**Background**

A university robotics group studies how a robot can let a held object slide or pivot in its grasp on purpose, and then catch it again. It needs a two-finger parallel jaw gripper that feels and sees the slip and changes its squeeze quickly. The group builds the grippers for its own arms, three a year.

**Goals**

- Take objects up to 70 mm wide and close fully on thin ones.
- Squeeze with 45 N on each pad and hold 1.4 kg by friction for up to three minutes; hold half that load without a time limit.
- Move each finger at 180 mm/s.
- Ease the squeeze smoothly. An outside push on the fingers must be able to move them.
- Measure force and torque in six axes at each finger, and the object's sliding and turning against each pad. A slide of 0.1 mm must show.
- Come off a shared arm without undoing the arm's flange screws, and go back on one way only.

**Constraints**

- Arm flange: ISO 9409-1-50-4-M6.
- The group supplies one six-axis sensor for each finger: 40 mm across, 14 mm thick, with three M3 threads, 4 mm deep, on a 33 mm circle in each face.
- At most 220 mm from flange to fingertip and 180 mm along the closing direction, leads and plugs apart.
- At most 1.4 kg without the object.
- Supply 20 V, limited to 1 A; data to a computer by USB.
- Clean, dry laboratory at about 23 °C.
- A middle-priced instrument: cost matters, but after the quality of the measurement. There is no budget for tooling.
- The group has a university workshop with machine tools, printers and an electronics bench. It can order castings, sheet metal, mouldings, gears, circuit boards, powder-printed parts and catalogue components.

**Design reasoning**

**What a controlled slip asks of the drive**

I start from the squeeze. With a friction coefficient of 0.3, two pads and a safety factor of two, 45.7 N on each pad holds 2 × 0.3 × 45.7 / 2 = 13.7 N, which is 1.4 kg. The fingers share one drive, so it must pull 91 N in all.

The squeeze must also ease smoothly and yield to a push. That rules out a screw with left and right threads, whose friction hides small changes of force and can lock. A slim motor with a high-ratio gearbox has the same fault in a milder form. I want a motor with much torque at low speed and little reduction. A 5208 gimbal motor gives 0.4 N m at the 1 A limit and is only 24 mm high.

To turn torque into travel I compare racks with a toothed belt. Racks on a pinion are simple, but 0.2 mm of backlash there is 0.2 mm at the finger. A belt can run on a 22-tooth T2.5 pulley of 8.75 mm pitch radius, behind a gear pair. The same 0.2 mm at the large gear's 30 mm radius then shrinks to 0.2 × 8.75 / 30 = 0.06 mm.

Driven directly, that pulley gives only 0.4 / 0.00875 = 46 N, half of what I need. An 11-tooth pulley would double it, but leaves about 0.2 mm of wall over a 6 mm shaft. So I put 30 and 60 teeth between motor and pulley: 0.8 N m and 91 N. At 400 rpm the shaft turns at 200 rpm, and each finger moves 55 mm a turn, or 183 mm/s.

The gears are module 1, 6 mm wide, in acetal. The tooth force is 0.4 / 0.015 = 27 N, and the root stress about 27 / (6 × 1 × 0.36) = 12 MPa. Acetal bears that: it yields at about 65 MPa, and still above 30 at the motor's 77 °C. The drive shaft is stainless steel. Its 6 mm section sees 16 × 800 / (π × 6³) = 19 MPa of twist, and a little more at the set screw's flat. The belt's 91 N bends it by another 25 MPa before pretension; the steel yields above 200.

**Two fingers that pass each other**

Each finger is fixed to one run of the belt, so they move against each other. On a single rail the two 31 mm carriages would need 2 × (31 + 35) = 132 mm of rail for a 70 mm opening, and the body would grow to 193 mm. I use two size 10 rails side by side, 21 mm apart. The feet are 20 mm wide and pass with 1 mm between them, and 102 mm of rail is enough for an opening of 78 mm. The pads end the closing stroke. The rear finger's foot ends the opening stroke against the drive bearing's boss, so one finger takes that stop alone and the controller opens with the running torque only.

The motor goes under the rails, inboard of the drive shaft. Outboard, at the same 45 mm gear centres, it would stretch the body to about 204 mm. The order upward from the flange is connector, encoder, motor, gears, rails. The encoder gives 4096 counts a motor turn, or 27.5 / 4096 = 0.007 mm of finger travel.

The pad sits 62.7 mm above the belt, so each carriage carries 45.7 × 0.0627 = 2.9 N m. I must check that against the chosen guide's moment rating. The finger leans outward at about 45 degrees from its foot, to make room for the sensor stack. It is printed solid in PLA with the layers along the neck. At the neck's root, without the screw groove's width and without the gusset, the stress is 45.7 × 52.5 × 6 / (16.4 × 6.7²), about 20 MPa. Printed PLA, at about 50 MPa, bears that briefly, but it bends, so an M3 screw from plate to gusset pulls the plate inward until the pads lie parallel under load. The neck's creep under this standing pull must be measured before release.

**Seeing the slide**

A camera behind a clear pad would see the contact, but needs depth, and each millimetre of fingertip pushes the plate further out. I use optical mouse chips, which count 25.4 / 3200 = 0.008 mm. Three sit on a 25 mm radius round a 30 mm pad. Two would give sliding and turning; the third covers an object whose edge misses one of them.

The stack is plate 5, force sensor 14, board 1.6 and pad 6.2 mm. The pad's thickness is not free: the lenses stand 3.8 mm high and focus 2.4 mm in front, so the pad's face must lie there. Its working surface is 1.5 mm polyurethane sheet, glued on.

**A warm motor in a printed body**

At three a year, printing suits the frame. Weight says the same: the gear deck alone has about 40 cm³, which is 108 g in aluminium and at most 42 g in ABS, and the frame above it has more than twice the volume.

Heat decides which plastic. I estimate that the motor loses 3.4 W at running torque and rises 16 K a watt, so it settles near 77 °C. PLA is out for the cradle that holds it and for the deck 2 mm above it. Both are ABS, good to about 80 °C. At peak torque the current doubles and the heat is four times as much, so the controller sums it and eases off to the running torque after three minutes from cold, sooner from warm. Half the squeeze leaves 1.4 kg no safety factor, so it first signals the arm, by USB through the computer, to set the load down.

The upper frame stays PLA, because it holds the belt's tension and PLA is the stiffer plastic. That stays open: round the small gear's pocket it may pass 50 °C, and then the frame must be ABS too.

A printed seat isn't accurate enough for gears. The motor's seat and the dowel holes in the cradle are therefore machined in one set-up, as are the bearing seat and dowel holes in the deck. The faceted shell, 2 mm thick, and the connector are powder-printed nylon, which needs no supports. Shafts and motor hub are turned, and the gears are hobbed. Rails, bearings, pulleys, belt and controllers are bought.

**Wiring, assembly and getting back in**

The motor driver stands upright behind the frame, and its controller hangs under the deck. Each finger has its own controller in a flat box on the shell, reached by a flat cable that loops with the finger. The force sensors' leads run outside. A cable tie in the cradle takes the pull on the supply wires.

Assembly starts with the upper frame: idler, rails, drive pulley and belt. The deck follows with the drive shaft in its bearing, and the shaft rises through the waiting pulley. After the upper bearing and the tension screws come the cradle with its motor, the encoder and the boards. The connector, fingers, shell and boxes close it.

A plate bolted straight to the arm would hide its M6 screws under the gripper. So one plate stays on the arm, and the gripper locks to it with two M3 screws from the side. The two tabs are 9 and 12 mm wide, so it fits one way only.

The lower tension screws lie behind the shell, which must come off for tensioning. A new belt means taking out the drive shaft.

**Against the brief**

- Opening 70 mm and closing fully: 78 now, down to pad on pad. The inner chips, 3.2 mm high behind each board, leave at most 78 - 2 × 3.2 = 71.6 mm, so the opening must be checked again with them.
- 45 N and 1.4 kg for three minutes: missed. The motor gives 45.7 N before losses, so friction takes the pads below 45, and the belt is rated for 60 N and sees 91. A taller motor with more torque is needed, sized from the measured friction and to last three minutes from warm too; 23 mm of reach and 170 g are free for it, the wider belt and the inner chips together. A torn belt drops the load, so it must be wider: 10 mm carries 60 × 10 / 6 = 100 N, but pretension and friction must be added before the width is fixed. The controller's easing off and its signal to the arm are to be tested before release, as a load could fall there too.
- Half the load without limit: to be tested. The belt then transmits 46 N, under its 60, but its pretension comes on top. The motor's ABS seat has only 3 K in hand at 77 °C, so the new motor must run cooler, and the frame needs a thermocouple by the small gear's pocket.
- 180 mm/s: missed. The 183 needs 400 rpm, which at 20 rpm a volt takes the whole 20 V and leaves nothing for load or friction. The new motor must give more rpm a volt, and its higher current be checked against the driver and supply.
- Smooth easing and yielding to a push: nothing locks; friction to be tested. A power cut therefore drops the load; whether it may is still to be asked of the group.
- Six-axis force: to be tested. The supplied sensors measure it, and fit: the screws enter their 4 mm threads by 3 and 3.5 mm. But the flat cable leaves from the board in front of them, so its pull adds to the reading. A clip on the finger's plate must take it.
- A 0.1 mm slide, and turning: missed on small objects, which don't reach the chips 25 mm from the pad's centre. Two chips must look through windows near the pad's middle; the stack grows, and the rubber left for grip has to be worked out. On larger ones the chips count finely enough, and 43 mm apart they show a turn of 0.008 / 43 rad, or 0.01 degrees; clear and glossy surfaces are to be tested.
- Removal from the arm, one way back: met, as the 12 mm tab can't enter the 9.6 mm slot.
- Flange: met, with four M6 on 50 mm, a 31.5 mm boss and a 6 mm pin. Supply: the peak squeeze takes 13.6 of the 20 W now, to be worked out for the new motor. USB: met for the drive and the slide; the force sensors keep their own leads and interface boxes, and the group has yet to say whether these have USB.
- 220 mm reach: 197 now, to be checked again with the taller motor and the wider belt. 180 mm length: met, 165 over the shell's screw heads.
- 1.4 kg: 1.23 now, to be added up again with the new motor, belt and chips.
- Laboratory air: suits it; the slot over the rails is open to dust.
- Cost: not costed; quotes must be added up first. No piece needs a mould or die, only simple jigs.

**Not yet in the model that follows**

- Wider belt: it holds up release, as a load could fall.
- New motor and inner chips: they hold up release too, as force, speed and slide miss the brief.
- Clip for the flat cable.

design.py (build123d, millimetres) builds the pieces and their assembly, and ends with product, the parts list, where each made piece names the folder of its shop programs. Its other words: bodies: what moves as one, the first standing still; joins: how the copies of a body hold; joints: a tree, each at 0 in the pose drawn; loose: taken away before the rest moves; stops: copies that meet at the end of a range; couples: gears, screws, belts and cables; cables: drawn only; order: each copy with the way it comes from, and how far; show: about six seconds of the product at work; stands: false if it is held, hung or bolted down; mounted: what a wall, door or bench holds; yearly: how many are made in a year; spec: the ratings, loads, sizes and flows of such a product; drives: what moves each axis; tools: tool points with their payload. Part 1 of 3:

FILE: design.py
"""Slip-aware parallel jaw gripper: a gimbal motor, a 2:1 gear pair and a toothed belt move two sensing fingers.

Sizes are in the gripper's own frame: X the closing direction, toward the nose; Y the thickness, toward the driver;
Z up from the arm flange."""
import math
from functools import cache

from build123d import *


FLANGE_REACH = 4  # centring boss and pin reach so far into the arm's flange
STAND = Pos(0, 0, FLANGE_REACH) * Rot(0, 0, -90)
HALF_TURN = Rot(0, 0, 180)  # from the front finger and box to the rear ones
SIDES = (-1, 1)

# Fasteners
CLEAR = {2: 2.4, 2.5: 2.9, 3: 3.4}  # clearance holes
BORE = {2.5: 5.2, 3: 6.2}  # counterbores
CAP_HEAD = {2: (3.8, 1.5), 2.5: (4.5, 2), 3: (5.5, 2.5)}  # head, key
NUT = {2.5: (5, 2), 3: (5.5, 2.4)}  # across flats, height
INSERT_L, INSERT_HOLE_L = 4, 5.5
LONG_INSERT_L, LONG_INSERT_HOLE_L = 6, 7.2  # under the rails and in the fingers
WASHER_D, WASHER_BORE, WASHER_T = 7, 3.2, 0.5  # ISO 7089 M3
SUNK_HEAD_D = 6.72  # ISO 10642 M3
PIN_D, PIN_L = 2, 16
LEAD_IN = 0.4
PRESS = 0.04  # interference of reamed bearing seats and of plugs
DECK_PRESS = 0.08  # the deck's bearing seat is tighter, so that its ABS still grips when the motor has warmed it
SLIP = 0.02  # play of reamed dowel holes and of pilots

# Levels above the arm flange
PLATE_H = 8
CRADLE_Z = 21
MOTOR_Z = 41
ARM_Z = 57
DECK_Z = 67
FRAME_Z = 74
NOTCH_Z = 82
BED_Z = 90.6
TOP_Z = 117

# Quick connector; the arm side is ISO 9409-1-50-4-M6
FLANGE_D, FLANGE_PCD, FLANGE_HOLE, FLANGE_CENTRING, FLANGE_PIN = 63, 50, 6.6, 31.5, 6
FLANGE_ANGLE = 240
FLANGE_PIN_ANGLE, FLANGE_PIN_L = FLANGE_ANGLE - 45, PLATE_H + FLANGE_REACH
LIMITER_D = 9  # steel sleeves take the clamping force of the arm's M6 screws
SPIGOT_D, SPIGOT_H, SPIGOT_PLAY, SPIGOT_LEAD = 30, 10.5, 0.3, (1.2, 2)  # it is home on its diameter before the tabs meet
HEAD_POCKET_W, HEAD_POCKET_H = 11.5, 6.5
TAB_ANGLES, TAB_WIDTHS, TAB_H, TAB_R = (285, 105), (9, 12), 8.5, 28  # the rear tab is wider, so that the gripper goes on one way only
TAB_PLAY, TAB_SIDE_PLAY = 0.15, 0.3
TAB_LEAD = (1.2, 2.5)  # across and high: the tabs' tips taper
LOCK_Z, LOCK_R, LOCK_DRAW = 12, 31.3, 0.15  # the countersinks lie low by LOCK_DRAW, so that the screws draw the two faces together
CONNECTOR_BOLTS, CONNECTOR_BOLT_Z = ((22, 267), (27, 357), (22, 87), (22, 177)), 15  # radius and angle; one stands clear of the encoder

# Frame
FRAME_X, FRAME_Y = (-74.5, 69.5), 24
WINDOW_X = (-52.5, 50.5)
COLUMN_X, COLUMN_R, BULGE_R, MOTOR_ROOM_R = 2, 39, 30, 33
MOTOR_SEAT_H, MOTOR_SEAT_Y, MOTOR_SEAT_PLAY = 3, 20, 0.06  # a bored rim centres the motor's base, and so sets the gears' backlash
STEP_X, STEP_Z = 42.5, 35.5
CHANNEL_Y = 11
TUNNEL_Y, TUNNEL_Z = 8, (29.4, 47)  # cable way
ENCODER_ROOM_W, ENCODER_ROOM_TAIL, PLUG_SLOT_X = 29.6, 21.5, -17
LEDGE_X, LEDGE_PLAY = (-33, -27), 0.4  # the controller's inner end slides over this ledge
RELIEF_X, RELIEF_BAR, STRAP_W, STRAP_T = -60, (4, 3), 2.5, 1  # a cable tie holds the supply wires to a bar in the cradle
NOTCH_X = 25
BOSS_R, BOSS_Z = 13, 111
PULLEY_ROOM_X, PULLEY_ROOM_Y = 64, 17
NEST_Y, NEST_H, NEST_PLAY = 12, 1.6, 0.4  # the drive pulley lies in a nest until its shaft lifts it clear
STACK_BOLTS = [(-38.5, s * 17.5) for s in SIDES]
DECK_BOLTS, DECK_BOLT_Z = [(21, s * 19.5) for s in SIDES], 70.2
NOSE_BOLTS = [(62, s * 17.5) for s in SIDES]
TRAP_Z = 83.4
FRAME_DOWELS, CRADLE_DOWELS = [(-67, 17.5), (13, -20.5)], [(-29, -17.5), (48, 18)]  # pressed flush into the deck; one of the cradle's pair is near the drive shaft
DOWEL_D, DOWEL_L, DOWEL_HOLE_L = 3, 12, 6.5
PILOT_H, PILOT_PLAY = 2, 0.25  # the connector's pilot in the encoder's pocket centres and clocks it

# Drive
MODULE, PINION_TEETH, WHEEL_TEETH, BACKLASH = 1, 30, 60, 0.1
GEAR_Z, GEAR_W = 75, 6
TOOTH_LEAD = 1  # chamfer on the ends that slide into mesh
GEAR_HUB_D, PINION_HUB_L, WHEEL_HUB_L = 18, 7, 8
PINION_PIN_Z, WHEEL_PIN_Z = 72.5, 85
DRIVE_X, IDLER_X = 52.5, -52.5
MOTOR_X = DRIVE_X - MODULE * (PINION_TEETH + WHEEL_TEETH) / 2
MOTOR_D, MOTOR_H, MOTOR_BASE_H, MOTOR_SHAFT_D, MOTOR_BORE = 59.5, 24, 4, 15, 12.6
MOTOR_BOLT_R, MOTOR_BOLT_Z, ROTOR_BOLT_R = 25, 24.6, 12.5
ROTOR_Z = MOTOR_Z + MOTOR_H
HUB_D, HUB_T, HUB_PILOT_D, HUB_PILOT_L, HUB_STEM_D, SPINDLE_D = 32, 3, 12.55, 3, 12, 8
HUB_STEM_L, HUB_STUB_L = 23, 32.5
ENCODER_W, ENCODER_TAIL, ENCODER_H, ENCODER_BOLT_Y = 28.6, 20, 9, 10.5
SLEEVE_D, SLEEVE_GRIP = 11, 0.2
ENCODER_Z = MOTOR_Z - ENCODER_H
SHAFT_D, COLLAR_D = 6, 8.5  # ground to js5: tight in the bearings, a push fit in pulley and gear
WHEEL_SEAT_D, WHEEL_SHOULDER_D = 8, 11
BEARING_D, BEARING_W, INNER_RING_D = 17, 6, 9  # 606-2Z
BEARING_Z = 110.8  # underside of both upper bearings
LOW_IDLER_Z = 82.2
END_GAP = 0.2  # shafts end inside their bearings
CHAMFER = 0.4

# Belt T2.5 x 6 and its pulleys
PITCH, PULLEY_TEETH, BELT_W = 2.5, 22, 6
PITCH_R = PITCH * PULLEY_TEETH / (2 * math.pi)
BELT_TEETH = round(2 * (DRIVE_X - IDLER_X) / PITCH) + PULLEY_TEETH
BELT_LAND, BELT_BACK, TOOTH_H, TOOTH_ROOT, TOOTH_TIP = 0.25, 0.35, 0.7, 1.5, 1
PULLEY_Z, PULLEY_HUB_D, PULLEY_FLANGE_D, PULLEY_FACE, PULLEY_FLANGE_T = 98, 13, 20, 6.6, 0.5
SET_SCREW_Z, FLAT_DEPTH, FLAT_L = 100.8, 0.5, 4.8
DRIVE_SET_ANGLE, IDLER_SET_ANGLE = 14 * 360 / PULLEY_TEETH, 19 * 360 / PULLEY_TEETH
SHAFT_TOP = BEARING_Z + BEARING_W - END_GAP
# The shafts' steps, each a diameter and where it begins: lower bearing, wheel and pulley stop on shoulders, the upper bearing on the pulley
DRIVE_SHAFT = [(SHAFT_D, DECK_Z + END_GAP), (COLLAR_D, DECK_Z + BEARING_W), (WHEEL_SHOULDER_D, FRAME_Z), (WHEEL_SEAT_D, GEAR_Z), (SHAFT_D, PULLEY_Z)]
IDLER_SHAFT = [(SHAFT_D, LOW_IDLER_Z + END_GAP), (COLLAR_D, LOW_IDLER_Z + BEARING_W), (SHAFT_D, PULLEY_Z)]

# Belt tensioner
HOLDER_R, EAR_X, EAR_Y, EAR_H = 11.5, (-3, 2), 18.7, 7.6
TENSION_Y, TENSION_DEPTH, TENSION_SEAT_X, TENSION_TRAVEL = 15, 3.8, -70.5, 3
LUG_X, LUG_Y, SLIT, CLAMP_X = -17.5, 4, 1.2, -14.5
LUG_WINDOW_Y, LUG_WINDOW_H, END_WALL_X, POCKET_X, POCKET_Y = 9, 9, -68.5, -62, 19
EAR_LEDGE_X, EAR_LEDGE_Y = -53.4, 13  # the upper holder's ears lie on ledges
TENSION_SCREWS = [(s * TENSION_Y, z) for z in (BEARING_Z + BEARING_W - TENSION_DEPTH, LOW_IDLER_Z + TENSION_DEPTH) for s in SIDES]

# Size 10 profile rails
RAIL_Y, RAIL_W, RAIL_H, RAIL_PITCH, RAIL_SINK = 10.5, 10, 7, 25, 3.3
RAIL_X = (-52, 50)
RAIL_HOLES = [(k - 1.5) * RAIL_PITCH for k in range(4)]
GUIDE_H, CARRIAGE_L, CARRIAGE_W, CARRIAGE_H, BLOCK_L, CARRIAGE_THREAD = 13, 31, 20, 10.8, 20, 3
FOOT_HOLES = [(sx * 6, sy * 6.5) for sx in SIDES for sy in SIDES]
CARRIAGE_Z = BED_Z + GUIDE_H

# Fingers; x from the plate's outer face, z from the deck
OPENING, MAX_OPENING = 30, 78
JAW_H, FOOT_H = 6.4, 7
BELT_Z = CARRIAGE_Z + JAW_H / 2
BELT_Y = RAIL_Y - PITCH_R  # the belt's pitch line, from the middle of the front foot
JAW_MOUTH, JAW_MOUTH_W = 3, 2.4  # the slot is wider at its ends
JAW_TEETH, JAW_PLAY, JAW_LEAD, JAW_HOLE = 10, 0.1, 0.6, 2.6  # the drilled holes fit the foot screws closely
KEY_L, KEY_W, KEY_H, KEY_PLAY = 24, 9, 2, 0.1  # the bridge over the belt's slot is a key in the finger's sole
PLATE_T, PLATE_R, TIP_Z = 5, 20.5, 52.5
NECK_RUN, NECK_RISE, NECK_T = 26.3, 27.5, 9.5
FOOT_X = NECK_RUN + CARRIAGE_L / 2
CHEEK_ANGLE = 50
GUSSET_W, GUSSET_TOE, GUSSET_ANGLE = 8, 46.5, 30
PRELOAD_Y, PRELOAD_Z, PRELOAD_ANGLE, PRELOAD_SEAT, PRELOAD_L = -11.3, 34, 42, 2.6, 50
PRELOAD_BOSS_D = 8.6  # backs the washer's seat under the force sensor
PRELOAD_INSERT = 51.5  # along the screw
PRELOAD_SLOT = (11, 42)  # ends square, where a round groove would run out in a feather edge
PRELOAD_WAY = Vector(math.cos(math.radians(PRELOAD_ANGLE)), 0, -math.sin(math.radians(PRELOAD_ANGLE)))

# Fingertip; angles from the gripper's Y toward its Z
SENSOR_D, SENSOR_T, SENSOR_BOLT_R, SENSOR_THREAD = 40, 14, 16.5, 4
MOUNT_ANGLE, EAR_ANGLE, OPTIC_ANGLE, TAB_ANGLE, LEAD_ANGLE = 10, 110, 50, 230, 210
BOOT_D, BOOT_L, BOOT_Z = 5.5, 15, 3.5
PCB_T, ARM_W, ARM_R, TAB_PCB_W, TAB_PCB_R = 1.6, 16, 29.5, 16, 30
OPTIC_R, OPTIC_WINDOW, OPTIC_MOUTH = 25, (21, 27.5, 7.4), 3.5
CHIP_SIZE, CHIP_PITCH, CHIP_ROW, CHIP_HOLE = (9.4, 9.1, 3.2), 2, 6.4, 0.8
# Pins 1 to 8 run anticlockwise seen from the chip's top, which is the board's back
CHIP_PINS = [(OPTIC_R + s * (1.5 - k) * CHIP_PITCH, -s * CHIP_ROW) for s in SIDES for k in range(4)]
CHIP_NOSE_D, CHIP_NOSE_H = 4, 1.2  # round the aperture; the lens centres on it
LENS_R, LENS_W, LENS_FOOT_W, LENS_H = (15.6, 30), 12, 9, 3.8
LENS_PLAY = 0.3  # in the routed window
LENS_GAP = 2.4  # the optics focus so far in front of the lenses, and the pad's face lies there
LED_R = 18
FLAT_WAYS, FLAT_PITCH, FLAT_SOCKET, FLAT_END = 10, 1, (5.5, 13.6, 2.5), (0, 9, 1.2)  # end: from, to, thickness
PAD_D, PAD_T, FACE_T, PAD_EAR_W, PAD_EAR_T = 30, LENS_H + LENS_GAP, 1.5, (10, 6.5), 2.9  # the ears taper from root to tip
DOVETAILS, DOVETAIL_PITCH, DOVETAIL_W, DOVETAIL_H, DOVETAIL_LAND = 7, 3.5, (1, 1.8), 1, 0.4  # grooves: wide at the mouth and at the floor
STACK = PLATE_T + SENSOR_T + PCB_T + PAD_T

# Shell
WALL, SEAM = 2, 0.15
SHELL_X, SHELL_Y, SHELL_Z = (FRAME_X[0] - WALL, 71.5), 26.2, (18, 111.5)
NOSE_X, NOSE_Y, BAND_Z, CORNER = 86.5, 16, (70, 85.5), (66, 33.5)
BULGE_Y, BULGE_X, BULGE_FOOT_X, APEX_X, BULGE_CHAMFER = 36.5, (-19, 17.5), (-35, 34), -18.5, 2
BACK_Y, BACK_X, BACK_EAVES_Z = 42.5, 29.5, 99
SHELL_SCREW_Z, END_SCREW_Y, NOSE_SCREW_Y, NOSE_SEAT_X = 101, 15, 13, 73.5
TIE_Z, TIES = 22.5, ((-68.5, 23.2, 30), (67, 11, 16))  # x, seat from the seam, screw length
USB_NOTCH, USB_Z = (6, 8.5), 60.5
POWER_WINDOW = ((-17, -11), (42, 53))  # the supply plug passes through it on edge

# Boards under the shell
DRIVER_X, DRIVER_Y, DRIVER_Z = (-74, 28), 35.5, (27, 100)
DRIVER_HOLES = [(-70, 96), (24, 96), (-70, 31), (24, 31)]
POST_W, REST_PLAY = 8, 0.4
HEADER_X, HEADER_Z, HEADER_H, HEADER_WAYS = -68, (42, 83), 8.5, 16
TERMINAL_X, TERMINAL_Z, TERMINAL_PITCH, TERMINAL_H = -47, 33, 4, 9
TERMINALS = [TERMINAL_X + (k - 2) * TERMINAL_PITCH for k in range(5)]  # supply +, supply -, phases U, V, W
CONTROLLER_X, CONTROLLER_W, CONTROLLER_Z = (-74, -29), 18, 62
CONTROLLER_HOLES = [(x, s * 6.6) for x in (-71.5, -31.5) for s in SIDES]
CONTROLLER_PLUG_X, CONTROLLER_ROW_Y = -54, 7.6
SHIFTER_AT, SHIFTER_SIZE = (-53, 17.5), (16, 13)  # soldered into the encoder's lead and stuck under the cradle, wrapped in tape
ROW, HEADER_PIN_L, PLUG_L = 2.54, 6, 14  # headers and their crimp housings
BLANK_WAY = 1  # each housing has a spare way, the second, which is blanked; its pin is pulled, so the plug won't go on turned or shifted
ENCODER_PLUG_L, ENCODER_SOCKET_L, ENCODER_RIB = 7.8, 4, (2.5, 4, 0.8)  # polarised by a rib: from, to, high

# Side boxes; x along the box, y up, z out from the shell
BOX_X, BOX_Z, BOX_L, BOX_W, BOX_H, LID_T = 9, 75, 87, 32, 17.4, 1.6
BOX_BOLT_Y = 7
LID_SCREW_X, LID_SCREW_Y, LID_NOTCH = -39.5, 11.3, (7.5, 14.4)
BUTTON_X, BUTTON_Y, BUTTON_HOLE, LAMP_AT, LAMP_HOLE = 27.5, 5.2, 4.5, (11.5, -5.7), 2
MODULE_X, MODULE_W, MODULE_Z, MODULE_USB_Y = (-21.7, 41.3), 25.4, 11.8, -5.5
MODULE_ROW_Y, MODULE_PLUG_X = 11.4, 20
MODULE_SEAT_Y = 9.5  # the lead passes between the module's inner seats
ADAPTER_X, ADAPTER_W, ADAPTER_Z, ADAPTER_HEADER_X = (-43, -25), 27.4, 12.8, -31.5
ADAPTER_PLUG_X, ADAPTER_PLUG_H = ADAPTER_HEADER_X + 8.2, 4.8  # where the wires leave its plug
ADAPTER_SOCKET_X = -39.5
ADAPTER_PINS = [(ADAPTER_HEADER_X, (k - 3.5) * 2) for k in range(8)]  # eight-way header of 2.0 pitch
USB_SOCKET, USB_SHELL, USB_GRIP, USB_STAND_OFF = (5.5, 7.5, 2.6), (6.5, 6.85, 1.8), (17, 10.6, 7), 2.4  # USB micro-B

# Supply connector on its pigtail; the faces are those of an XT30 pair
SUPPLY_W, SUPPLY_H, SUPPLY_L, SUPPLY_TONGUE, SUPPLY_POLES, SUPPLY_KEY, SUPPLY_WALL, SUPPLY_PIN_D = 10.2, 5.2, 10, 5, 5, 1.4, 0.6, 2
SUPPLY_AT, SUPPLY_ANGLE, SUPPLY_WIRE_D = (-88, 32), 50, 2

# The held box
HELD_SIZE, HELD_R, HELD_SEAM, HELD_AT, HELD_ANGLE = (83, 110), 11, 8, (-5, 201.5), 38


# ---------------------------------------------------------------- features

BASE = (Align.CENTER, Align.CENTER, Align.MIN)
UP, DOWN = (0, 0, 1), (0, 0, -1)
CUT = Mode.SUBTRACT


def both(v):
    return (-v, v)


def polar(r, angle, z=0):
    return (r * math.cos(math.radians(angle)), r * math.sin(math.radians(angle)), z)


def block(xs, ys, zs, mode=Mode.ADD):
    with Locations((min(xs), min(ys), min(zs))):
        Box(*(abs(b - a) for a, b in (xs, ys, zs)), align=Align.MIN, mode=mode)


def rod(d, start, way, length, mode=Mode.ADD):
    with Locations(Plane(start, z_dir=way)):
        Cylinder(d / 2, length, align=BASE, mode=mode)


def hole(d, start, way, length):
    rod(d, start, way, length, CUT)


def lead_in(d, start, way, size=LEAD_IN):
    with Locations(Plane(start, z_dir=way)):
        Cone(d / 2 + size, d / 2, size, align=BASE, mode=CUT)


def insert_hole(m, start, way, length=INSERT_HOLE_L):
    hole(m + 1, start, way, length)


def dowel_holes(places, z, way):
    with Locations(*places):
        hole(DOWEL_D + SLIP, (0, 0, z), way, DOWEL_HOLE_L)
        lead_in(DOWEL_D + SLIP, (0, 0, z), way)


def socket(key, top, depth):
    with BuildSketch(Plane.XY.offset(top)) as hexagon:
        RegularPolygon(key / 2, 6, major_radius=False)
    extrude(hexagon.sketch, amount=-depth, mode=CUT)


def turned(outline):
    """A body of revolution about Z from (radius, z) corners."""
    with BuildSketch(Plane.XZ) as section:
        Polygon(*outline, align=None)
    revolve(section.sketch, Axis.Z)


def seat(at, out):
    """The place of a screw, insert or nut whose outer end faces out."""
    return Plane(at, z_dir=out).location


def encoder_room(play=0):
    """The encoder's pocket, on the cradle's underside."""
    with BuildSketch(Plane.XY.offset(CRADLE_Z)) as room:
        with Locations((MOTOR_X, 0)):
            Circle(ENCODER_ROOM_W / 2 - play)
            Rectangle(ENCODER_ROOM_TAIL - play, ENCODER_ROOM_W - 2 * play, align=(Align.MAX, Align.CENTER))
    return room.sketch


# ---------------------------------------------------------------- quick connector

def make_arm_plate():
    (lead, lead_h), tip = TAB_LEAD, PLATE_H + TAB_H
    with BuildPart() as plate:
        for angle, wide in zip(TAB_ANGLES, TAB_WIDTHS):
            for z, inset in ((0, 0), (tip - lead_h, 0), (tip, lead)):
                with BuildSketch(Plane.XY.offset(z)), PolarLocations(TAB_R + TAB_PLAY + inset, 1, angle):
                    Rectangle(wide, wide - 2 * inset, align=(Align.MIN, Align.CENTER))
            loft(ruled=True)
        Cylinder(FLANGE_D / 2, PLATE_H, align=BASE)
        Cylinder(FLANGE_D / 2, tip, align=BASE, mode=Mode.INTERSECT)
        # ISO 9409 centring boss, 31.5 h7, below; spigot for the connector above
        boss, spigot, top = FLANGE_CENTRING / 2, (SPIGOT_D - SPIGOT_PLAY) / 2, PLATE_H + SPIGOT_H
        turned([(0, -FLANGE_REACH), (boss - LEAD_IN, -FLANGE_REACH), (boss, LEAD_IN - FLANGE_REACH), (boss, 0), (spigot, PLATE_H), (spigot, top - SPIGOT_LEAD[1]),
                (spigot - SPIGOT_LEAD[0], top), (0, top)])
        with PolarLocations(FLANGE_PCD / 2, 4, FLANGE_ANGLE):
            hole(LIMITER_D - PRESS, (0, 0, 0), UP, PLATE_H)
            lead_in(LIMITER_D - PRESS, (0, 0, 0), UP)
        with PolarLocations(FLANGE_PCD / 2, 1, FLANGE_PIN_ANGLE):  # ISO 9409 pin, pressed flush with the plate's top
            hole(FLANGE_PIN - PRESS, (0, 0, 0), UP, PLATE_H)
            lead_in(FLANGE_PIN - PRESS, (0, 0, 0), UP)
        for angle in TAB_ANGLES:
            mouth, inward = polar(FLANGE_D / 2, angle, LOCK_Z - LOCK_DRAW), polar(-1, angle)
            hole(CLEAR[3], mouth, inward, FLANGE_D / 2 - TAB_R)
            lead_in(CLEAR[3], mouth, inward, (SUNK_HEAD_D - CLEAR[3]) / 2 + LOCK_DRAW + FLANGE_D / 2 - LOCK_R)
    return plate.part


def make_flange_sleeve():
    with BuildPart() as sleeve:
        Cylinder(LIMITER_D / 2, PLATE_H, align=BASE)
        hole(FLANGE_HOLE, (0, 0, 0), UP, PLATE_H)
    return sleeve.part


def make_quick_connector():
    with BuildPart() as connector:
        rod(FLANGE_D, (0, 0, PLATE_H), UP, CRADLE_Z - PLATE_H)
        extrude(encoder_room(PILOT_PLAY), amount=PILOT_H)
        chamfer(connector.edges().group_by(Axis.Z)[-1], 0.6)
        hole(SPIGOT_D, (0, 0, PLATE_H), UP, SPIGOT_H + 0.5)
        lead_in(SPIGOT_D, (0, 0, PLATE_H), UP, 1)
        with BuildSketch(Plane.XY.offset(PLATE_H)):  # pockets over the heads of the arm's four M6 screws
            with PolarLocations(FLANGE_PCD / 2 + HEAD_POCKET_W / 2, 4, FLANGE_ANGLE):
                SlotCenterToCenter(HEAD_POCKET_W, HEAD_POCKET_W)
        extrude(amount=HEAD_POCKET_H, mode=CUT)
        for angle, wide in zip(TAB_ANGLES, TAB_WIDTHS):
            with PolarLocations(TAB_R, 1, angle):
                block((0, wide), both(wide / 2 + TAB_SIDE_PLAY), (PLATE_H, PLATE_H + TAB_H + 0.4), CUT)
                insert_hole(3, (0, 0, LOCK_Z), (-1, 0, 0), 6)
        with Locations(*[polar(*bolt) for bolt in CONNECTOR_BOLTS]):
            hole(CLEAR[3], (0, 0, CRADLE_Z), DOWN, CRADLE_Z)
            hole(BORE[3], (0, 0, CONNECTOR_BOLT_Z), DOWN, CRADLE_Z)
    return connector.part


# ---------------------------------------------------------------- frame

def make_cradle():
    low_x, low_z = DRIVER_HOLES[3]
    with BuildPart() as cradle:
        with BuildSketch(Plane.XY.offset(CRADLE_Z)):
            with Locations((COLUMN_X, 0)):
                Circle(COLUMN_R)
            Rectangle(4 * COLUMN_R, 2 * FRAME_Y, mode=Mode.INTERSECT)
        extrude(amount=DECK_Z - CRADLE_Z)
        rod(2 * BULGE_R, (MOTOR_X, 0, CRADLE_Z), UP, MOTOR_Z - CRADLE_Z)
        block(FRAME_X, both(FRAME_Y), (ARM_Z, DECK_Z))
        block((MOTOR_X, STEP_X), both(FRAME_Y), (STEP_Z, ARM_Z))
        block((low_x - POST_W / 2, low_x + POST_W / 2), (FRAME_Y, DRIVER_Y), (CRADLE_Z, low_z + POST_W / 2))  # driver's lower post
        insert_hole(3, (low_x, DRIVER_Y, low_z), (0, -1, 0))
        with BuildSketch(Plane.XY.offset(MOTOR_Z)), Locations((MOTOR_X, 0)):
            Circle(MOTOR_ROOM_R)
            Rectangle(2 * COLUMN_R, 2 * MOTOR_SEAT_Y, mode=CUT)
            Circle((MOTOR_D + MOTOR_SEAT_PLAY) / 2)
        extrude(amount=MOTOR_SEAT_H, mode=CUT)
        hole(2 * MOTOR_ROOM_R, (MOTOR_X, 0, MOTOR_Z + MOTOR_SEAT_H), UP, DECK_Z)
        lead_in(MOTOR_D + MOTOR_SEAT_PLAY, (MOTOR_X, 0, MOTOR_Z + MOTOR_SEAT_H), DOWN, 0.8)
        block((FRAME_X[0], MOTOR_X), both(CHANNEL_Y), (ARM_Z, DECK_Z), CUT)  # controller's channel
        with BuildSketch(Plane.XZ):  # its ledge, with a lead-in
            (near, far), top = LEDGE_X, CONTROLLER_Z - LEDGE_PLAY
            Polygon((near, ARM_Z), (far, ARM_Z), (far, top), (near + 1, top), (near, top - 1), align=None)
        extrude(amount=CHANNEL_Y, both=True)
        # way of the cable tie round its bar
        strap, (bar_w, bar_h), gap = (RELIEF_X - STRAP_W / 2 - 0.5, RELIEF_X + STRAP_W / 2 + 0.5), RELIEF_BAR, STRAP_T + 0.6
        block(strap, (-CHANNEL_Y, -CHANNEL_Y - bar_w - gap), (ARM_Z + bar_h, ARM_Z + bar_h + gap), CUT)
        block(strap, (-CHANNEL_Y - bar_w, -CHANNEL_Y - bar_w - gap), (ARM_Z, ARM_Z + bar_h), CUT)
        # the encoder and its plug come out downward, past the heads of the motor's screws
        extrude(encoder_room(), amount=MOTOR_Z, mode=CUT)
        block((PLUG_SLOT_X, MOTOR_X), both(TUNNEL_Y), (CRADLE_Z, MOTOR_Z), CUT)
        x, y, _ = polar(MOTOR_BOLT_R, 135)
        block((MOTOR_X + x - 2, MOTOR_X + x + 2), both(y), (CRADLE_Z, MOTOR_BOLT_Z), CUT)
        block((FRAME_X[0], MOTOR_X), both(TUNNEL_Y), TUNNEL_Z, CUT)
        with Locations((MOTOR_X, 0, 0)), PolarLocations(MOTOR_BOLT_R, 4, 45):
            hole(CLEAR[3], (0, 0, CRADLE_Z), UP, MOTOR_Z - CRADLE_Z)
            hole(BORE[3], (0, 0, MOTOR_BOLT_Z), DOWN, MOTOR_BOLT_Z)
        with Locations(*[polar(*bolt) for bolt in CONNECTOR_BOLTS]):
            insert_hole(3, (0, 0, CRADLE_Z), UP)
        with Locations(*STACK_BOLTS, *NOSE_BOLTS):
            hole(CLEAR[3], (0, 0, ARM_Z), UP, DECK_Z)
        dowel_holes(CRADLE_DOWELS, DECK_Z, DOWN)
        hole(BEARING_D - 3, (DRIVE_X, 0, DECK_Z), DOWN, 1.6)  # the bearing stands on its outer ring
    return cradle.part


def make_gear_deck():
    with BuildPart() as deck:
        block(FRAME_X, both(FRAME_Y), (DECK_Z, FRAME_Z))
        with Locations(*CONTROLLER_HOLES):
            rod(5.4, (0, 0, DECK_Z), DOWN, DECK_Z - CONTROLLER_Z - PCB_T)
        with Locations(*CONTROLLER_HOLES[:2]):
            hole(1.8, (0, 0, CONTROLLER_Z), UP, 8)
        hole(HUB_D + 3, (MOTOR_X, 0, DECK_Z), UP, FRAME_Z)
        hole(BEARING_D - DECK_PRESS, (DRIVE_X, 0, DECK_Z), UP, BEARING_W)
        hole(BEARING_D - 2.5, (DRIVE_X, 0, DECK_Z), UP, FRAME_Z)
        lead_in(BEARING_D - DECK_PRESS, (DRIVE_X, 0, DECK_Z), UP)
        with Locations(*STACK_BOLTS, *DECK_BOLTS):
            hole(CLEAR[3], (0, 0, DECK_Z), UP, FRAME_Z)
        with Locations(*DECK_BOLTS):
            hole(BORE[3], (0, 0, DECK_Z), UP, DECK_BOLT_Z - DECK_Z)
        with Locations(*NOSE_BOLTS):
            insert_hole(3, (0, 0, DECK_Z), UP, FRAME_Z)
        with Locations(*FRAME_DOWELS, *CRADLE_DOWELS):
            hole(DOWEL_D - PRESS / 2, (0, 0, DECK_Z), UP, FRAME_Z)
    return deck.part


def make_upper_frame():
    left, right = FRAME_X
    wheel_room = MODULE * (WHEEL_TEETH + 5)
    with BuildPart() as frame:
        block(FRAME_X, both(FRAME_Y), (FRAME_Z, TOP_Z))
        block(WINDOW_X, both(FRAME_Y), (BED_Z, TOP_Z), CUT)
        block((WINDOW_X[1], PULLEY_ROOM_X), both(PULLEY_ROOM_Y), (BED_Z, BOSS_Z), CUT)
        rod(2 * BOSS_R, (DRIVE_X, 0, BOSS_Z), UP, TOP_Z - BOSS_Z)
        hole(BEARING_D - PRESS, (DRIVE_X, 0, BOSS_Z), UP, TOP_Z)  # the floating bearing: the shaft keeps it, and the lower bearing the shaft
        lead_in(BEARING_D, (DRIVE_X, 0, TOP_Z), DOWN)
        block(both(RAIL_HOLES[-1]), both(RAIL_Y - RAIL_W / 2), (BED_Z, BED_Z + 1.6))  # both rails lie against this ridge
        # rooms for the gears
        block((NOTCH_X, right), both(FRAME_Y), (FRAME_Z, NOTCH_Z), CUT)
        hole(wheel_room, (DRIVE_X, 0, NOTCH_Z), DOWN, NOTCH_Z)
        hole(HUB_D + 3, (MOTOR_X, 0, NOTCH_Z), DOWN, NOTCH_Z)
        hole(GEAR_HUB_D + 2, (DRIVE_X, 0, NOTCH_Z), UP, BED_Z - NOTCH_Z)
        # nest for the drive pulley, open toward the rails
        floor = PULLEY_Z - NEST_PLAY
        block((WINDOW_X[1], PULLEY_ROOM_X), both(NEST_Y), (BED_Z, floor))
        block((DRIVE_X, PULLEY_ROOM_X), both(NEST_Y), (floor, floor + NEST_H))
        hole(PULLEY_HUB_D + 2 * NEST_PLAY, (DRIVE_X, 0, floor), UP, NEST_H)
        hole(WHEEL_SEAT_D + 1, (DRIVE_X, 0, BED_Z), UP, floor - BED_Z)
        # tensioner pocket
        with BuildSketch(Plane.XY.offset(LOW_IDLER_Z)):
            ear_end = IDLER_X + EAR_X[1] + TENSION_TRAVEL + 0.5
            half = [(END_WALL_X, LUG_WINDOW_Y), (POCKET_X - 3, LUG_WINDOW_Y), (POCKET_X, LUG_WINDOW_Y + 3), (POCKET_X, POCKET_Y), (ear_end, POCKET_Y)]
            Polygon(*[(x, -y) for x, y in half], *half[::-1], align=None)
            with Locations((IDLER_X + TENSION_TRAVEL, 0)):
                Circle(HOLDER_R + 0.3)
        extrude(amount=TOP_Z, mode=CUT)
        for s in SIDES:
            with BuildSketch(Plane.XZ.offset(-s * (EAR_LEDGE_Y + POCKET_Y) / 2)):
                top = BEARING_Z + BEARING_W - EAR_H
                Polygon((POCKET_X, top), (POCKET_X, top - 1 - EAR_LEDGE_X + POCKET_X), (EAR_LEDGE_X, top - 1), (EAR_LEDGE_X, top), align=None)
            extrude(amount=(POCKET_Y - EAR_LEDGE_Y) / 2, both=True)
        hole(BEARING_D - 3, (IDLER_X, 0, LOW_IDLER_Z), DOWN, 1.2)
        block((left, END_WALL_X), both(LUG_WINDOW_Y), (TOP_Z - LUG_WINDOW_H, TOP_Z), CUT)
        block((left, END_WALL_X), both(LUG_WINDOW_Y), (LOW_IDLER_Z, LOW_IDLER_Z + LUG_WINDOW_H), CUT)
        for y, z in TENSION_SCREWS:
            hole(CLEAR[2.5], (left, y, z), (1, 0, 0), POCKET_X - left)
            hole(BORE[2.5], (left, y, z), (1, 0, 0), TENSION_SEAT_X - left)
        # rail, shell and stack screws
        for s in SIDES:
            for x in RAIL_HOLES:
                insert_hole(3, (x, s * RAIL_Y, BED_Z), DOWN, LONG_INSERT_HOLE_L)
            insert_hole(3, (left, s * END_SCREW_Y, SHELL_SCREW_Z), (1, 0, 0), 7)
            insert_hole(3, (right, s * NOSE_SCREW_Y, SHELL_SCREW_Z), (-1, 0, 0))
        with Locations(*STACK_BOLTS, *DECK_BOLTS):
            hole(CLEAR[3], (0, 0, FRAME_Z), UP, BED_Z - FRAME_Z)
        dowel_holes(FRAME_DOWELS, FRAME_Z, UP)
        with BuildSketch(Plane.XY.offset(TRAP_Z)):
            with Locations(*STACK_BOLTS, *DECK_BOLTS):
                RegularPolygon(NUT[3][0] / 2 + 0.1, 6, major_radius=False)
        extrude(amount=BED_Z - TRAP_Z, mode=CUT)
        # posts for the driver
        for x, z in DRIVER_HOLES[:2]:
            with BuildSketch(Plane.YZ.offset(x)):
                top, foot = z + POST_W / 2, z - POST_W / 2
                Polygon((FRAME_Y - 1.5, top), (FRAME_Y - 1.5, NOTCH_Z), (FRAME_Y, NOTCH_Z), (DRIVER_Y - 2.5, foot), (DRIVER_Y, foot), (DRIVER_Y, top), align=None)
            extrude(amount=POST_W / 2, both=True)
            insert_hole(3, (x, DRIVER_Y, z), (0, -1, 0))
    return frame.part


def make_idler_holder():
    """A slit ring round an idler bearing, on its flat face; the ears take the tension screws."""
    with BuildPart() as holder:
        Cylinder(HOLDER_R, BEARING_W, align=BASE)
        block(EAR_X, both(EAR_Y), (0, BEARING_W))
        for s in SIDES:
            block(EAR_X, (s * HOLDER_R, s * EAR_Y), (0, EAR_H))
            insert_hole(2.5, (EAR_X[1], s * TENSION_Y, TENSION_DEPTH), (-1, 0, 0))
        block((LUG_X, 0), both(LUG_Y), (0, BEARING_W))
        hole(BEARING_D, (0, 0, 0), UP, BEARING_W)
        lead_in(BEARING_D, (0, 0, 0), UP)
        block((LUG_X, 0), both(SLIT / 2), (0, BEARING_W), CUT)
        hole(CLEAR[2.5], (CLAMP_X, -LUG_Y, BEARING_W / 2), (0, 1, 0), 2 * LUG_Y)
    return holder.part


def make_cable_tie():
    """Drawn tight round the cradle's bar and both supply wires."""
    (bar_w, bar_h), t, low = RELIEF_BAR, STRAP_T, ARM_Z - SUPPLY_WIRE_D
    with BuildPart() as tie:
        with BuildSketch(Plane.YZ.offset(RELIEF_X)):
            with Locations((-CHANNEL_Y - bar_w / 2, (low + ARM_Z + bar_h) / 2)):
                RectangleRounded(bar_w + 2 * t, SUPPLY_WIRE_D + bar_h + 2 * t, t)
                Rectangle(bar_w, SUPPLY_WIRE_D + bar_h, mode=CUT)
        extrude(amount=STRAP_W / 2, both=True)
        block((RELIEF_X - 2.2, RELIEF_X + 2.2), (-CHANNEL_Y - bar_w - t, -CHANNEL_Y - bar_w - t - 3.5), (low - 2.6, ARM_Z - 0.2))  # head
    return tie.part


# ---------------------------------------------------------------- drive

def make_motor_stator():
    with BuildPart() as stator:
        Cylinder(MOTOR_D / 2, MOTOR_BASE_H, align=BASE)
        Cylinder(14, 18, align=BASE)  # bearing tube and core
        with PolarLocations(0, 24):
            block((13, 26), both(1.7), (7, 17))
        hole(MOTOR_SHAFT_D + 0.1, (0, 0, 0), UP, MOTOR_H)
        with PolarLocations(MOTOR_BOLT_R, 4, 45):
            hole(3, (0, 0, 0), UP, MOTOR_BASE_H)
        for y in both(ENCODER_BOLT_Y):
            hole(2, (0, y, 0), UP, 4)
    return stator.part


def make_motor_rotor():
    r, rim = MOTOR_D / 2, MOTOR_BASE_H + 0.5
    with BuildPart() as rotor:
        turned([(MOTOR_BORE / 2, 1), (MOTOR_SHAFT_D / 2, 1), (MOTOR_SHAFT_D / 2, 18), (9, 18), (9, 19.5), (26.5, 19.5), (26.5, rim), (r, rim), (r, MOTOR_H - 1),
                (r - 1, MOTOR_H), (MOTOR_BORE / 2 + 0.3, MOTOR_H), (MOTOR_BORE / 2, MOTOR_H - 0.3)])
        with PolarLocations(ROTOR_BOLT_R, 4, 45):
            hole(3, (0, 0, MOTOR_H), DOWN, 4)
    return rotor.part


def make_motor_hub():
    # flange on the rotor, spindle for the pinion above, stub for the encoder below
    top, s, c = GEAR_Z + GEAR_W - ROTOR_Z, SPINDLE_D / 2, CHAMFER
    with BuildPart() as hub:
        turned([(0, -HUB_STUB_L), (s - c, -HUB_STUB_L), (s, c - HUB_STUB_L), (s, -HUB_STEM_L), (HUB_STEM_D / 2 - c, -HUB_STEM_L), (HUB_STEM_D / 2, c - HUB_STEM_L),
                (HUB_STEM_D / 2, -HUB_PILOT_L - c), (HUB_PILOT_D / 2, -HUB_PILOT_L), (HUB_PILOT_D / 2, 0), (HUB_D / 2, 0), (HUB_D / 2, HUB_T),
                (s, HUB_T), (s, top - c), (s - c, top), (0, top)])
        with PolarLocations(ROTOR_BOLT_R, 4, 45):
            hole(CLEAR[3], (0, 0, 0), UP, HUB_T)
        hole(PIN_D, (-s, 0, PINION_PIN_Z - ROTOR_Z), (1, 0, 0), SPINDLE_D)
    return hub.part


def make_encoder():
    with BuildPart() as encoder:
        with BuildSketch():
            Circle(ENCODER_W / 2)
            Rectangle(ENCODER_TAIL, ENCODER_W, align=(Align.MAX, Align.CENTER))
        extrude(amount=ENCODER_H)
        hole(SPINDLE_D + 1, (0, 0, 0), UP, ENCODER_H)
        hole(SLEEVE_D + 0.1, (0, 0, 1), UP, ENCODER_H - 2)
        for y in both(ENCODER_BOLT_Y):
            hole(CLEAR[2], (0, y, 0), UP, ENCODER_H)
        with Locations(ENCODER_SOCKET):  # five-way socket, with a keyway for the plug's rib
            block(both(2.5 * ROW - PRESS / 2), both(ROW / 2), (0, ENCODER_SOCKET_L), CUT)
            block((ENCODER_RIB[0] - 0.1, ENCODER_RIB[1] + 0.1), (0, ROW / 2 + ENCODER_RIB[2] + 0.1), (0, ENCODER_SOCKET_L), CUT)
    return encoder.part


def make_encoder_sleeve():
    with BuildPart() as sleeve:
        rod(SLEEVE_D, (0, 0, 1.1), UP, ENCODER_H - 2.2)
        hole(SPINDLE_D - SLEEVE_GRIP, (0, 0, 0), UP, ENCODER_H)
        block((0, SLEEVE_D), both(0.4), (0, ENCODER_H), CUT)  # a slit collet, which springs onto the stub
    return sleeve.part


def gear_face(teeth):
    """Involute spur teeth of 20 degrees, one on +x."""
    pitch_r = MODULE * teeth / 2
    base, tip, root = pitch_r * math.cos(math.radians(20)), pitch_r + MODULE, pitch_r - 1.25 * MODULE
    involute = lambda r: math.tan(a := math.acos(min(base / r, 1))) - a
    half = lambda r: math.degrees((math.pi * MODULE - 2 * BACKLASH) / (4 * pitch_r) + involute(pitch_r) - involute(r))
    radii = [root + (tip - root) * k / 4 for k in range(5)]
    edges = []
    for k in range(teeth):
        mid, step = 360 * k / teeth, 360 / teeth
        edges += [Edge.make_spline([Vector(polar(r, mid - half(r))) for r in radii]),
                  Edge.make_three_point_arc(*(polar(tip, mid + s * half(tip)) for s in (-1, 0, 1))),
                  Edge.make_spline([Vector(polar(r, mid + half(r))) for r in radii[::-1]]),
                  Edge.make_three_point_arc(polar(root, mid + half(root)), polar(root, mid + step / 2), polar(root, mid + step - half(root)))]
    return Face(Wire(edges))


def gear(teeth, bore, hub_l, pin_z):
    """Teeth from z = 0, the cross-pinned hub above them."""
    tip = MODULE * (teeth / 2 + 1)
    with BuildPart() as wheel:
        extrude(gear_face(teeth), amount=GEAR_W, dir=UP)
        Cone(tip - TOOTH_LEAD, tip - TOOTH_LEAD + GEAR_W, GEAR_W, align=BASE, rotation=(0, 0, 180 / teeth), mode=Mode.INTERSECT)
        rod(GEAR_HUB_D, (0, 0, GEAR_W), UP, hub_l)
        hole(bore, (0, 0, 0), UP, GEAR_W + hub_l)
        lead_in(bore, (0, 0, 0), UP)
        lead_in(bore, (0, 0, GEAR_W + hub_l), DOWN)
        hole(PIN_D, (-GEAR_HUB_D / 2, 0, pin_z), (1, 0, 0), GEAR_HUB_D)
    return wheel.part


def make_pinion():
    return gear(PINION_TEETH, SPINDLE_D, PINION_HUB_L, GEAR_Z + GEAR_W - PINION_PIN_Z)


def make_gear_wheel():
    return gear(WHEEL_TEETH, WHEEL_SEAT_D, WHEEL_HUB_L, WHEEL_PIN_Z - GEAR_Z)


def stepped_shaft(steps):
    r, c, low = SHAFT_D / 2, CHAMFER, steps[0][1]
    shoulders = [p for (below, _), (above, z) in zip(steps, steps[1:]) for p in ((below / 2, z), (above / 2, z))]
    turned([(0, low), (r - c, low), (r, low + c), *shoulders, (r, SHAFT_TOP - c), (r - c, SHAFT_TOP), (0, SHAFT_TOP)])
    block((r - FLAT_DEPTH, r), both(r), (SET_SCREW_Z - FLAT_L / 2, SET_SCREW_Z + FLAT_L / 2), CUT)  # flat for the set screw


def make_drive_shaft():
    with BuildPart() as shaft:
        stepped_shaft(DRIVE_SHAFT)
        hole(PIN_D, (-WHEEL_SEAT_D / 2, 0, WHEEL_PIN_Z), (1, 0, 0), WHEEL_SEAT_D)
    return shaft.part


def make_idler_shaft():
    with BuildPart() as shaft:
        stepped_shaft(IDLER_SHAFT)
    return shaft.part


def make_bearing_outer():
    r, i, w = BEARING_D / 2, INNER_RING_D / 2 + 0.03, BEARING_W
    half = [(i, 0.5), (r - 1.8, 0.5), (r - 1.8, 0.8), (r - 1.2, 0.8), (r - 1.2, 0), (r - 0.3, 0), (r, 0.3)]  # shield, its groove, the ring
    with BuildPart() as ring:
        turned(half + [(x, w - z) for x, z in half[::-1]])
    return ring.part


def make_bearing_inner():
    half = [(SHAFT_D / 2, 0.3), (SHAFT_D / 2 + 0.3, 0), (INNER_RING_D / 2, 0)]
    with BuildPart() as ring:
        turned(half + [(x, BEARING_W - z) for x, z in half[::-1]])
    return ring.part


def make_pulley():
    r, low = PITCH_R - BELT_LAND, BELT_Z - PULLEY_FACE / 2
    with BuildPart() as pulley:
        rod(PULLEY_HUB_D, (0, 0, PULLEY_Z), UP, low - PULLEY_Z)
        for z in (low - PULLEY_FLANGE_T, low + PULLEY_FACE):
            rod(PULLEY_FLANGE_D, (0, 0, z), UP, PULLEY_FLANGE_T)
        rod(COLLAR_D, (0, 0, low), UP, BEARING_Z - low)
        with BuildSketch(Plane.XY.offset(low)):
            Circle(r)
            with PolarLocations(r, PULLEY_TEETH):
                Polygon((0.2, 0.95), (-0.9, 0.55), (-0.9, -0.55), (0.2, -0.95), align=None, mode=CUT)
        extrude(amount=PULLEY_FACE)
        hole(SHAFT_D, (0, 0, PULLEY_Z), UP, TOP_Z)
        lead_in(SHAFT_D, (0, 0, PULLEY_Z), UP)
        hole(3, (0, 0, SET_SCREW_Z), (1, 0, 0), PULLEY_HUB_D)
    return pulley.part


def belt_point(s, out):
    """The point s along the pitch line from the top of the idler, and out beyond it."""
    run, turn, r = DRIVE_X - IDLER_X, math.pi * PITCH_R, PITCH_R + out
    side = 1 if s < run + turn else -1
    s %= run + turn
    if s < run:
        return (side * (IDLER_X + s), side * r, 0)
    return (side * (DRIVE_X + r * math.sin((s - run) / PITCH_R)), side * r * math.cos((s - run) / PITCH_R), 0)


def make_belt():
    """An endless belt of the stock length T2.5 / 265."""
    tooth = [(-TOOTH_ROOT / 2, 0), (-TOOTH_TIP / 2, TOOTH_H), (TOOTH_TIP / 2, TOOTH_H), (TOOTH_ROOT / 2, 0)]
    inside = [belt_point((k + 0.5) * PITCH + u, -BELT_LAND - h) for k in range(BELT_TEETH) for u, h in tooth]
    with BuildPart() as belt:
        with BuildSketch():
            SlotCenterToCenter(DRIVE_X - IDLER_X, 2 * (PITCH_R + BELT_BACK))
            Polygon(*[p[:2] for p in inside[::-1]], align=None, mode=CUT)
        extrude(amount=BELT_W / 2, both=True)
    return belt.part


# ---------------------------------------------------------------- guides

def rail_bar(xs, play, mode):
    w, n, h = RAIL_W / 2 + play, RAIL_W / 2 - 0.8 + play, RAIL_H + play
    half = [(w, 0), (w, 3.2), (n, 4), (n, 4.8), (w, 5.6), (w, h - 0.4), (w - 0.4, h)]
    with BuildSketch(Plane.YZ.offset(xs[0])) as section:
        Polygon(*half, *[(-y, z) for y, z in half[::-1]], align=None)
    extrude(section.sketch, amount=xs[1] - xs[0], dir=(1, 0, 0), mode=mode)


def make_rail():
    with BuildPart() as rail:
        rail_bar(RAIL_X, 0, Mode.ADD)
        with Locations(*[(x, 0, RAIL_H) for x in RAIL_HOLES]):
            CounterBoreHole(1.75, 3, RAIL_SINK)
    return rail.part


def make_carriage():
    with BuildPart() as carriage:
        block(both(BLOCK_L / 2), both(CARRIAGE_W / 2), (GUIDE_H - CARRIAGE_H, GUIDE_H))
        rail_bar(both(CARRIAGE_L / 2), 0.05, CUT)
        with Locations(*FOOT_HOLES):
            hole(2.5, (0, 0, GUIDE_H), DOWN, CARRIAGE_THREAD)
    return carriage.part


def make_carriage_caps():
    with BuildPart() as caps:
        for s in SIDES:
            block((s * BLOCK_L / 2, s * CARRIAGE_L / 2), both(CARRIAGE_W / 2 - 0.2), (GUIDE_H - CARRIAGE_H, GUIDE_H - 0.4))
        rail_bar(both(CARRIAGE_L / 2), 0.15, CUT)
    return caps.part


# ---------------------------------------------------------------- fingers

def foot_key(at, play=0, mode=Mode.ADD):
    """A key with flanks of 45 degrees, which lead it in."""
    with BuildSketch(Plane(at)) as root:
        Rectangle(KEY_L + 2 * play, KEY_W + 2 * play)
    extrude(root.sketch, amount=KEY_H + play, taper=45, mode=mode)

def make_toothed_jaw():
    """One block, pushed down over the belt: its slot can't open, and the carriage shuts it from below."""
    land, back = BELT_Y + BELT_LAND, BELT_Y - BELT_BACK - JAW_PLAY
    with BuildPart() as jaw:
        with BuildSketch():
            Rectangle(CARRIAGE_L, CARRIAGE_W)
            with Locations((0, land)):
                Rectangle(CARRIAGE_L, land - back, align=(Align.CENTER, Align.MAX), mode=CUT)
                with GridLocations(PITCH, 1, JAW_TEETH, 1):
                    Polygon((-TOOTH_ROOT / 2, 0), (TOOTH_ROOT / 2, 0), (TOOTH_TIP / 2, TOOTH_H), (-TOOTH_TIP / 2, TOOTH_H), align=None, mode=CUT)
            with Locations((0, (land + back) / 2)), GridLocations(CARRIAGE_L, 1, 2, 1):
                Rectangle(2 * JAW_MOUTH, JAW_MOUTH_W + land - back, mode=CUT)
            with Locations(*FOOT_HOLES):
                Circle(JAW_HOLE / 2, mode=CUT)
        extrude(amount=JAW_H)
        with BuildSketch(Plane.YZ):  # lead-in for the belt
            Polygon((back - JAW_LEAD, 0), (land + JAW_LEAD, 0), (land, JAW_LEAD), (back, JAW_LEAD), align=None)
        extrude(amount=CARRIAGE_L / 2, both=True, mode=CUT)
        foot_key((0, 0, JAW_H))
    return jaw.part


def along_preload(s):
    return Vector(0, PRELOAD_Y, PRELOAD_Z) + PRELOAD_WAY * s


def make_finger():
    toe, heel_top = NECK_RUN + CARRIAGE_L, NECK_RUN + NECK_T
    outer, inner = -RAIL_Y - CARRIAGE_W / 2, -RAIL_Y + CARRIAGE_W / 2
    cheek_y, cheek_z, _ = polar(PLATE_R, CHEEK_ANGLE - 90)
    slope = math.tan(math.radians(GUSSET_ANGLE))
    with BuildPart() as finger:
        with BuildSketch(Plane.XZ):  # foot, neck and plate from the side
            Polygon((NECK_RUN, -FOOT_H), (toe, -FOOT_H), (toe, 0), (heel_top, 0), (PLATE_T, heel_top - PLATE_T), (PLATE_T, TIP_Z + PLATE_R + 1),
                    (0, TIP_Z + PLATE_R + 1), (0, NECK_RISE), (NECK_RUN, 0), align=None)
        extrude(amount=PLATE_R + 1, both=True)
        with BuildSketch(Plane.YZ):  # from the end
            with Locations((0, TIP_Z)):
                Circle(PLATE_R)
            waist = TIP_Z + cheek_z - (cheek_y - inner) * math.tan(math.radians(CHEEK_ANGLE))
            Polygon((outer, -FOOT_H), (inner, -FOOT_H), (inner, waist), (cheek_y, TIP_Z + cheek_z), (0, TIP_Z), (outer, TIP_Z), align=None)
        extrude(amount=toe, mode=Mode.INTERSECT)
        with BuildSketch(Plane.XZ.offset(RAIL_Y)):
            apex = (heel_top - GUSSET_TOE * slope) / (1 - slope)
            Polygon((heel_top, 0), (GUSSET_TOE, 0), (apex, heel_top - apex), align=None)
        extrude(amount=GUSSET_W / 2, both=True)
        rod(PRELOAD_BOSS_D, along_preload(PRELOAD_SEAT), PRELOAD_WAY, PRELOAD_SLOT[0] - PRELOAD_SEAT)
        hole(SENSOR_D + 1, (PLATE_T, 0, TIP_Z), (1, 0, 0), SENSOR_T)  # the boss stays clear of the force sensor
        with Locations(*[(FOOT_X + x, y - RAIL_Y) for x, y in FOOT_HOLES]):
            hole(CLEAR[2.5], (0, 0, 0), DOWN, FOOT_H)
            hole(BORE[2.5] - 0.2, (0, 0, 0), UP, FOOT_H)
        with Locations(Plane.YZ.shift_origin((0, 0, TIP_Z))), PolarLocations(SENSOR_BOLT_R, 3, MOUNT_ANGLE):
            hole(CLEAR[3], (0, 0, 0), UP, PLATE_T)
        foot_key((FOOT_X, -RAIL_Y, -FOOT_H), KEY_PLAY, CUT)
        # the preload screw runs free from its washer in the plate to its insert under the gusset
        hole(WASHER_D + 0.2, along_preload(PRELOAD_SEAT), -PRELOAD_WAY, 10)
        hole(CLEAR[3] + 0.2, along_preload(0), PRELOAD_WAY, PRELOAD_INSERT)
        with Locations(Plane(along_preload(0), (0, 1, 0), PRELOAD_WAY)):
            block(both(CLEAR[3] / 2 + 0.1), (0, GUSSET_W), PRELOAD_SLOT, CUT)
        insert_hole(3, along_preload(PRELOAD_INSERT), -PRELOAD_WAY, LONG_INSERT_L)
        hole(4.6, along_preload(PRELOAD_INSERT), PRELOAD_WAY, 15)  # the insert goes in from the sole
    return finger.part


def make_force_sensor():
    r = SENSOR_D / 2
    seams = [p for z in (7, 11) for p in ((r, z - 0.2), (r - 0.4, z - 0.2), (r - 0.4, z + 0.2), (r, z + 0.2))]
    with BuildPart() as sensor:
        turned([(0, 0), (r - 0.3, 0), (r, 0.3), *seams, (r, SENSOR_T - 0.3), (r - 0.3, SENSOR_T), (0, SENSOR_T)])
        with PolarLocations(SENSOR_BOLT_R, 3, MOUNT_ANGLE):
            hole(3, (0, 0, 0), UP, SENSOR_THREAD)
        with PolarLocations(SENSOR_BOLT_R, 3, EAR_ANGLE):
            hole(3, (0, 0, SENSOR_T), DOWN, SENSOR_THREAD)
        hole(BOOT_D, polar(r - 1, LEAD_ANGLE, BOOT_Z), polar(1, LEAD_ANGLE), 2)
    return sensor.part


def make_sensor_boot():
    r = BOOT_D / 2
    ribs = [p for z in (5, 8, 11) for p in ((r - z / 30, z), (2, z), (2, z + 1), (r - z / 30, z + 1))]
    with BuildPart() as boot:
        turned([(0, 0), (r, 0), (r, 4), *ribs, (r - 0.5, BOOT_L), (0, BOOT_L)])
    return boot.part


def velocity_outline():
    """Disc, three windowed arms and the tab for the flat cable."""
    near, far, wide = OPTIC_WINDOW
    with BuildSketch() as outline:
        Circle(SENSOR_D / 2)
        with PolarLocations(0, 3, OPTIC_ANGLE):
            Rectangle(ARM_R, ARM_W, align=(Align.MIN, Align.CENTER))
        Rectangle(TAB_PCB_R, TAB_PCB_W, rotation=TAB_ANGLE, align=(Align.MIN, Align.CENTER))
        fillet([v for v in outline.vertices() if abs(math.hypot(v.X, v.Y) - SENSOR_D / 2) < 0.01 and abs(v.Y) > 0.01], 0.8)  # router's radius
        with PolarLocations((near + far) / 2, 3, OPTIC_ANGLE):
            RectangleRounded(far - near, wide, 0.8, mode=CUT)
            Rectangle(far - near, OPTIC_MOUTH, align=(Align.MIN, Align.CENTER), mode=CUT)
    return outline.sketch


def make_velocity_board():
    with BuildPart() as board:
        extrude(velocity_outline(), amount=PCB_T)
        with PolarLocations(SENSOR_BOLT_R, 3, EAR_ANGLE):
            hole(3.2, (0, 0, 0), UP, PCB_T)
        with PolarLocations(0, 3, OPTIC_ANGLE), Locations(*CHIP_PINS):
            hole(CHIP_HOLE, (0, 0, 0), UP, PCB_T)
    return board.part


def make_optical_chip():
    """Eight-pin mouse sensor behind the board, looking through its window."""
    long, wide, high = CHIP_SIZE
    with BuildPart() as chip:
        block((OPTIC_R - long / 2, OPTIC_R + long / 2), both(wide / 2), (-high, 0))
        rod(CHIP_NOSE_D, (OPTIC_R, 0, 0), UP, CHIP_NOSE_H)
        hole(0.8, (OPTIC_R, 0, CHIP_NOSE_H), DOWN, 1)
        with BuildSketch(Plane((OPTIC_R, 0, -high))):  # pits and slots of its moulded back
            Circle(1)
            with GridLocations(CHIP_PITCH, 4.4, 4, 2), Locations((0, -0.5), (0, 0.5)):
                Circle(0.3)
            with GridLocations(long - 1.8, 1, 2, 1):
                Rectangle(0.6, 2.4)
            with Locations((0.9 - long / 2, wide / 2 - 0.9)):  # marks pin 1
                Circle(0.45)
        extrude(amount=0.3, mode=CUT)
    return chip.part


def make_chip_legs():
    with BuildPart() as legs:
        for x, y in CHIP_PINS:
            block((x - 0.5, x + 0.5), (math.copysign(CHIP_SIZE[1] / 2, y), y), (-1.8, -1.5))
            block((x - 0.5, x + 0.5), (y - 0.15, y + 0.15), (-1.8, 0))
            block((x - 0.25, x + 0.25), (y - 0.15, y + 0.15), (0, PCB_T + 0.6))
    return legs.part


def make_lens():
    near, far, wide = OPTIC_WINDOW
    with BuildPart() as lens:
        with BuildSketch():
            with Locations(((near + far) / 2, 0)):
                RectangleRounded(far - near - LENS_PLAY, wide - LENS_PLAY, 0.8)
                Rectangle(ARM_R - (near + far) / 2, OPTIC_MOUTH - LENS_PLAY, align=(Align.MIN, Align.CENTER))
        extrude(amount=PCB_T)
        block((near - 1, LENS_R[1]), both(LENS_FOOT_W / 2), (PCB_T, PCB_T + LENS_H))
        block(LENS_R, both(LENS_W / 2), (PCB_T + LENS_H - 1.6, PCB_T + LENS_H))  # reaches over the LED
        hole(CHIP_NOSE_D - PRESS / 2, (OPTIC_R, 0, 0), UP, CHIP_NOSE_H + 0.2)  # pressed onto the chip's nose
        lead_in(CHIP_NOSE_D - PRESS / 2, (OPTIC_R, 0, 0), UP, 0.3)
        with Locations((OPTIC_R, 0, PCB_T + LENS_H)):
            Cone(1.5, 3, 1.5, align=(Align.CENTER, Align.CENTER, Align.MAX), mode=CUT)
    return lens.part


def flat_end(mode, squeeze=0):
    """The stiffened end of a flat cable, as it lies in its socket."""
    middle, half = FLAT_SOCKET[2] / 2, (FLAT_END[2] - squeeze) / 2
    block(FLAT_END[:2], both((FLAT_WAYS + 1) * FLAT_PITCH / 2), (middle - half, middle + half), mode)


def make_flat_socket():
    """Ten-way socket for 1.0 mm flat cable; its mouth faces +x."""
    long, wide, high = FLAT_SOCKET
    with BuildPart() as body:
        block(both(long / 2), both(wide / 2), (0, high))
        flat_end(CUT, PRESS)
    return body.part


def make_flat_cable_end():
    with BuildPart() as end:
        flat_end(Mode.ADD)
    return end.part
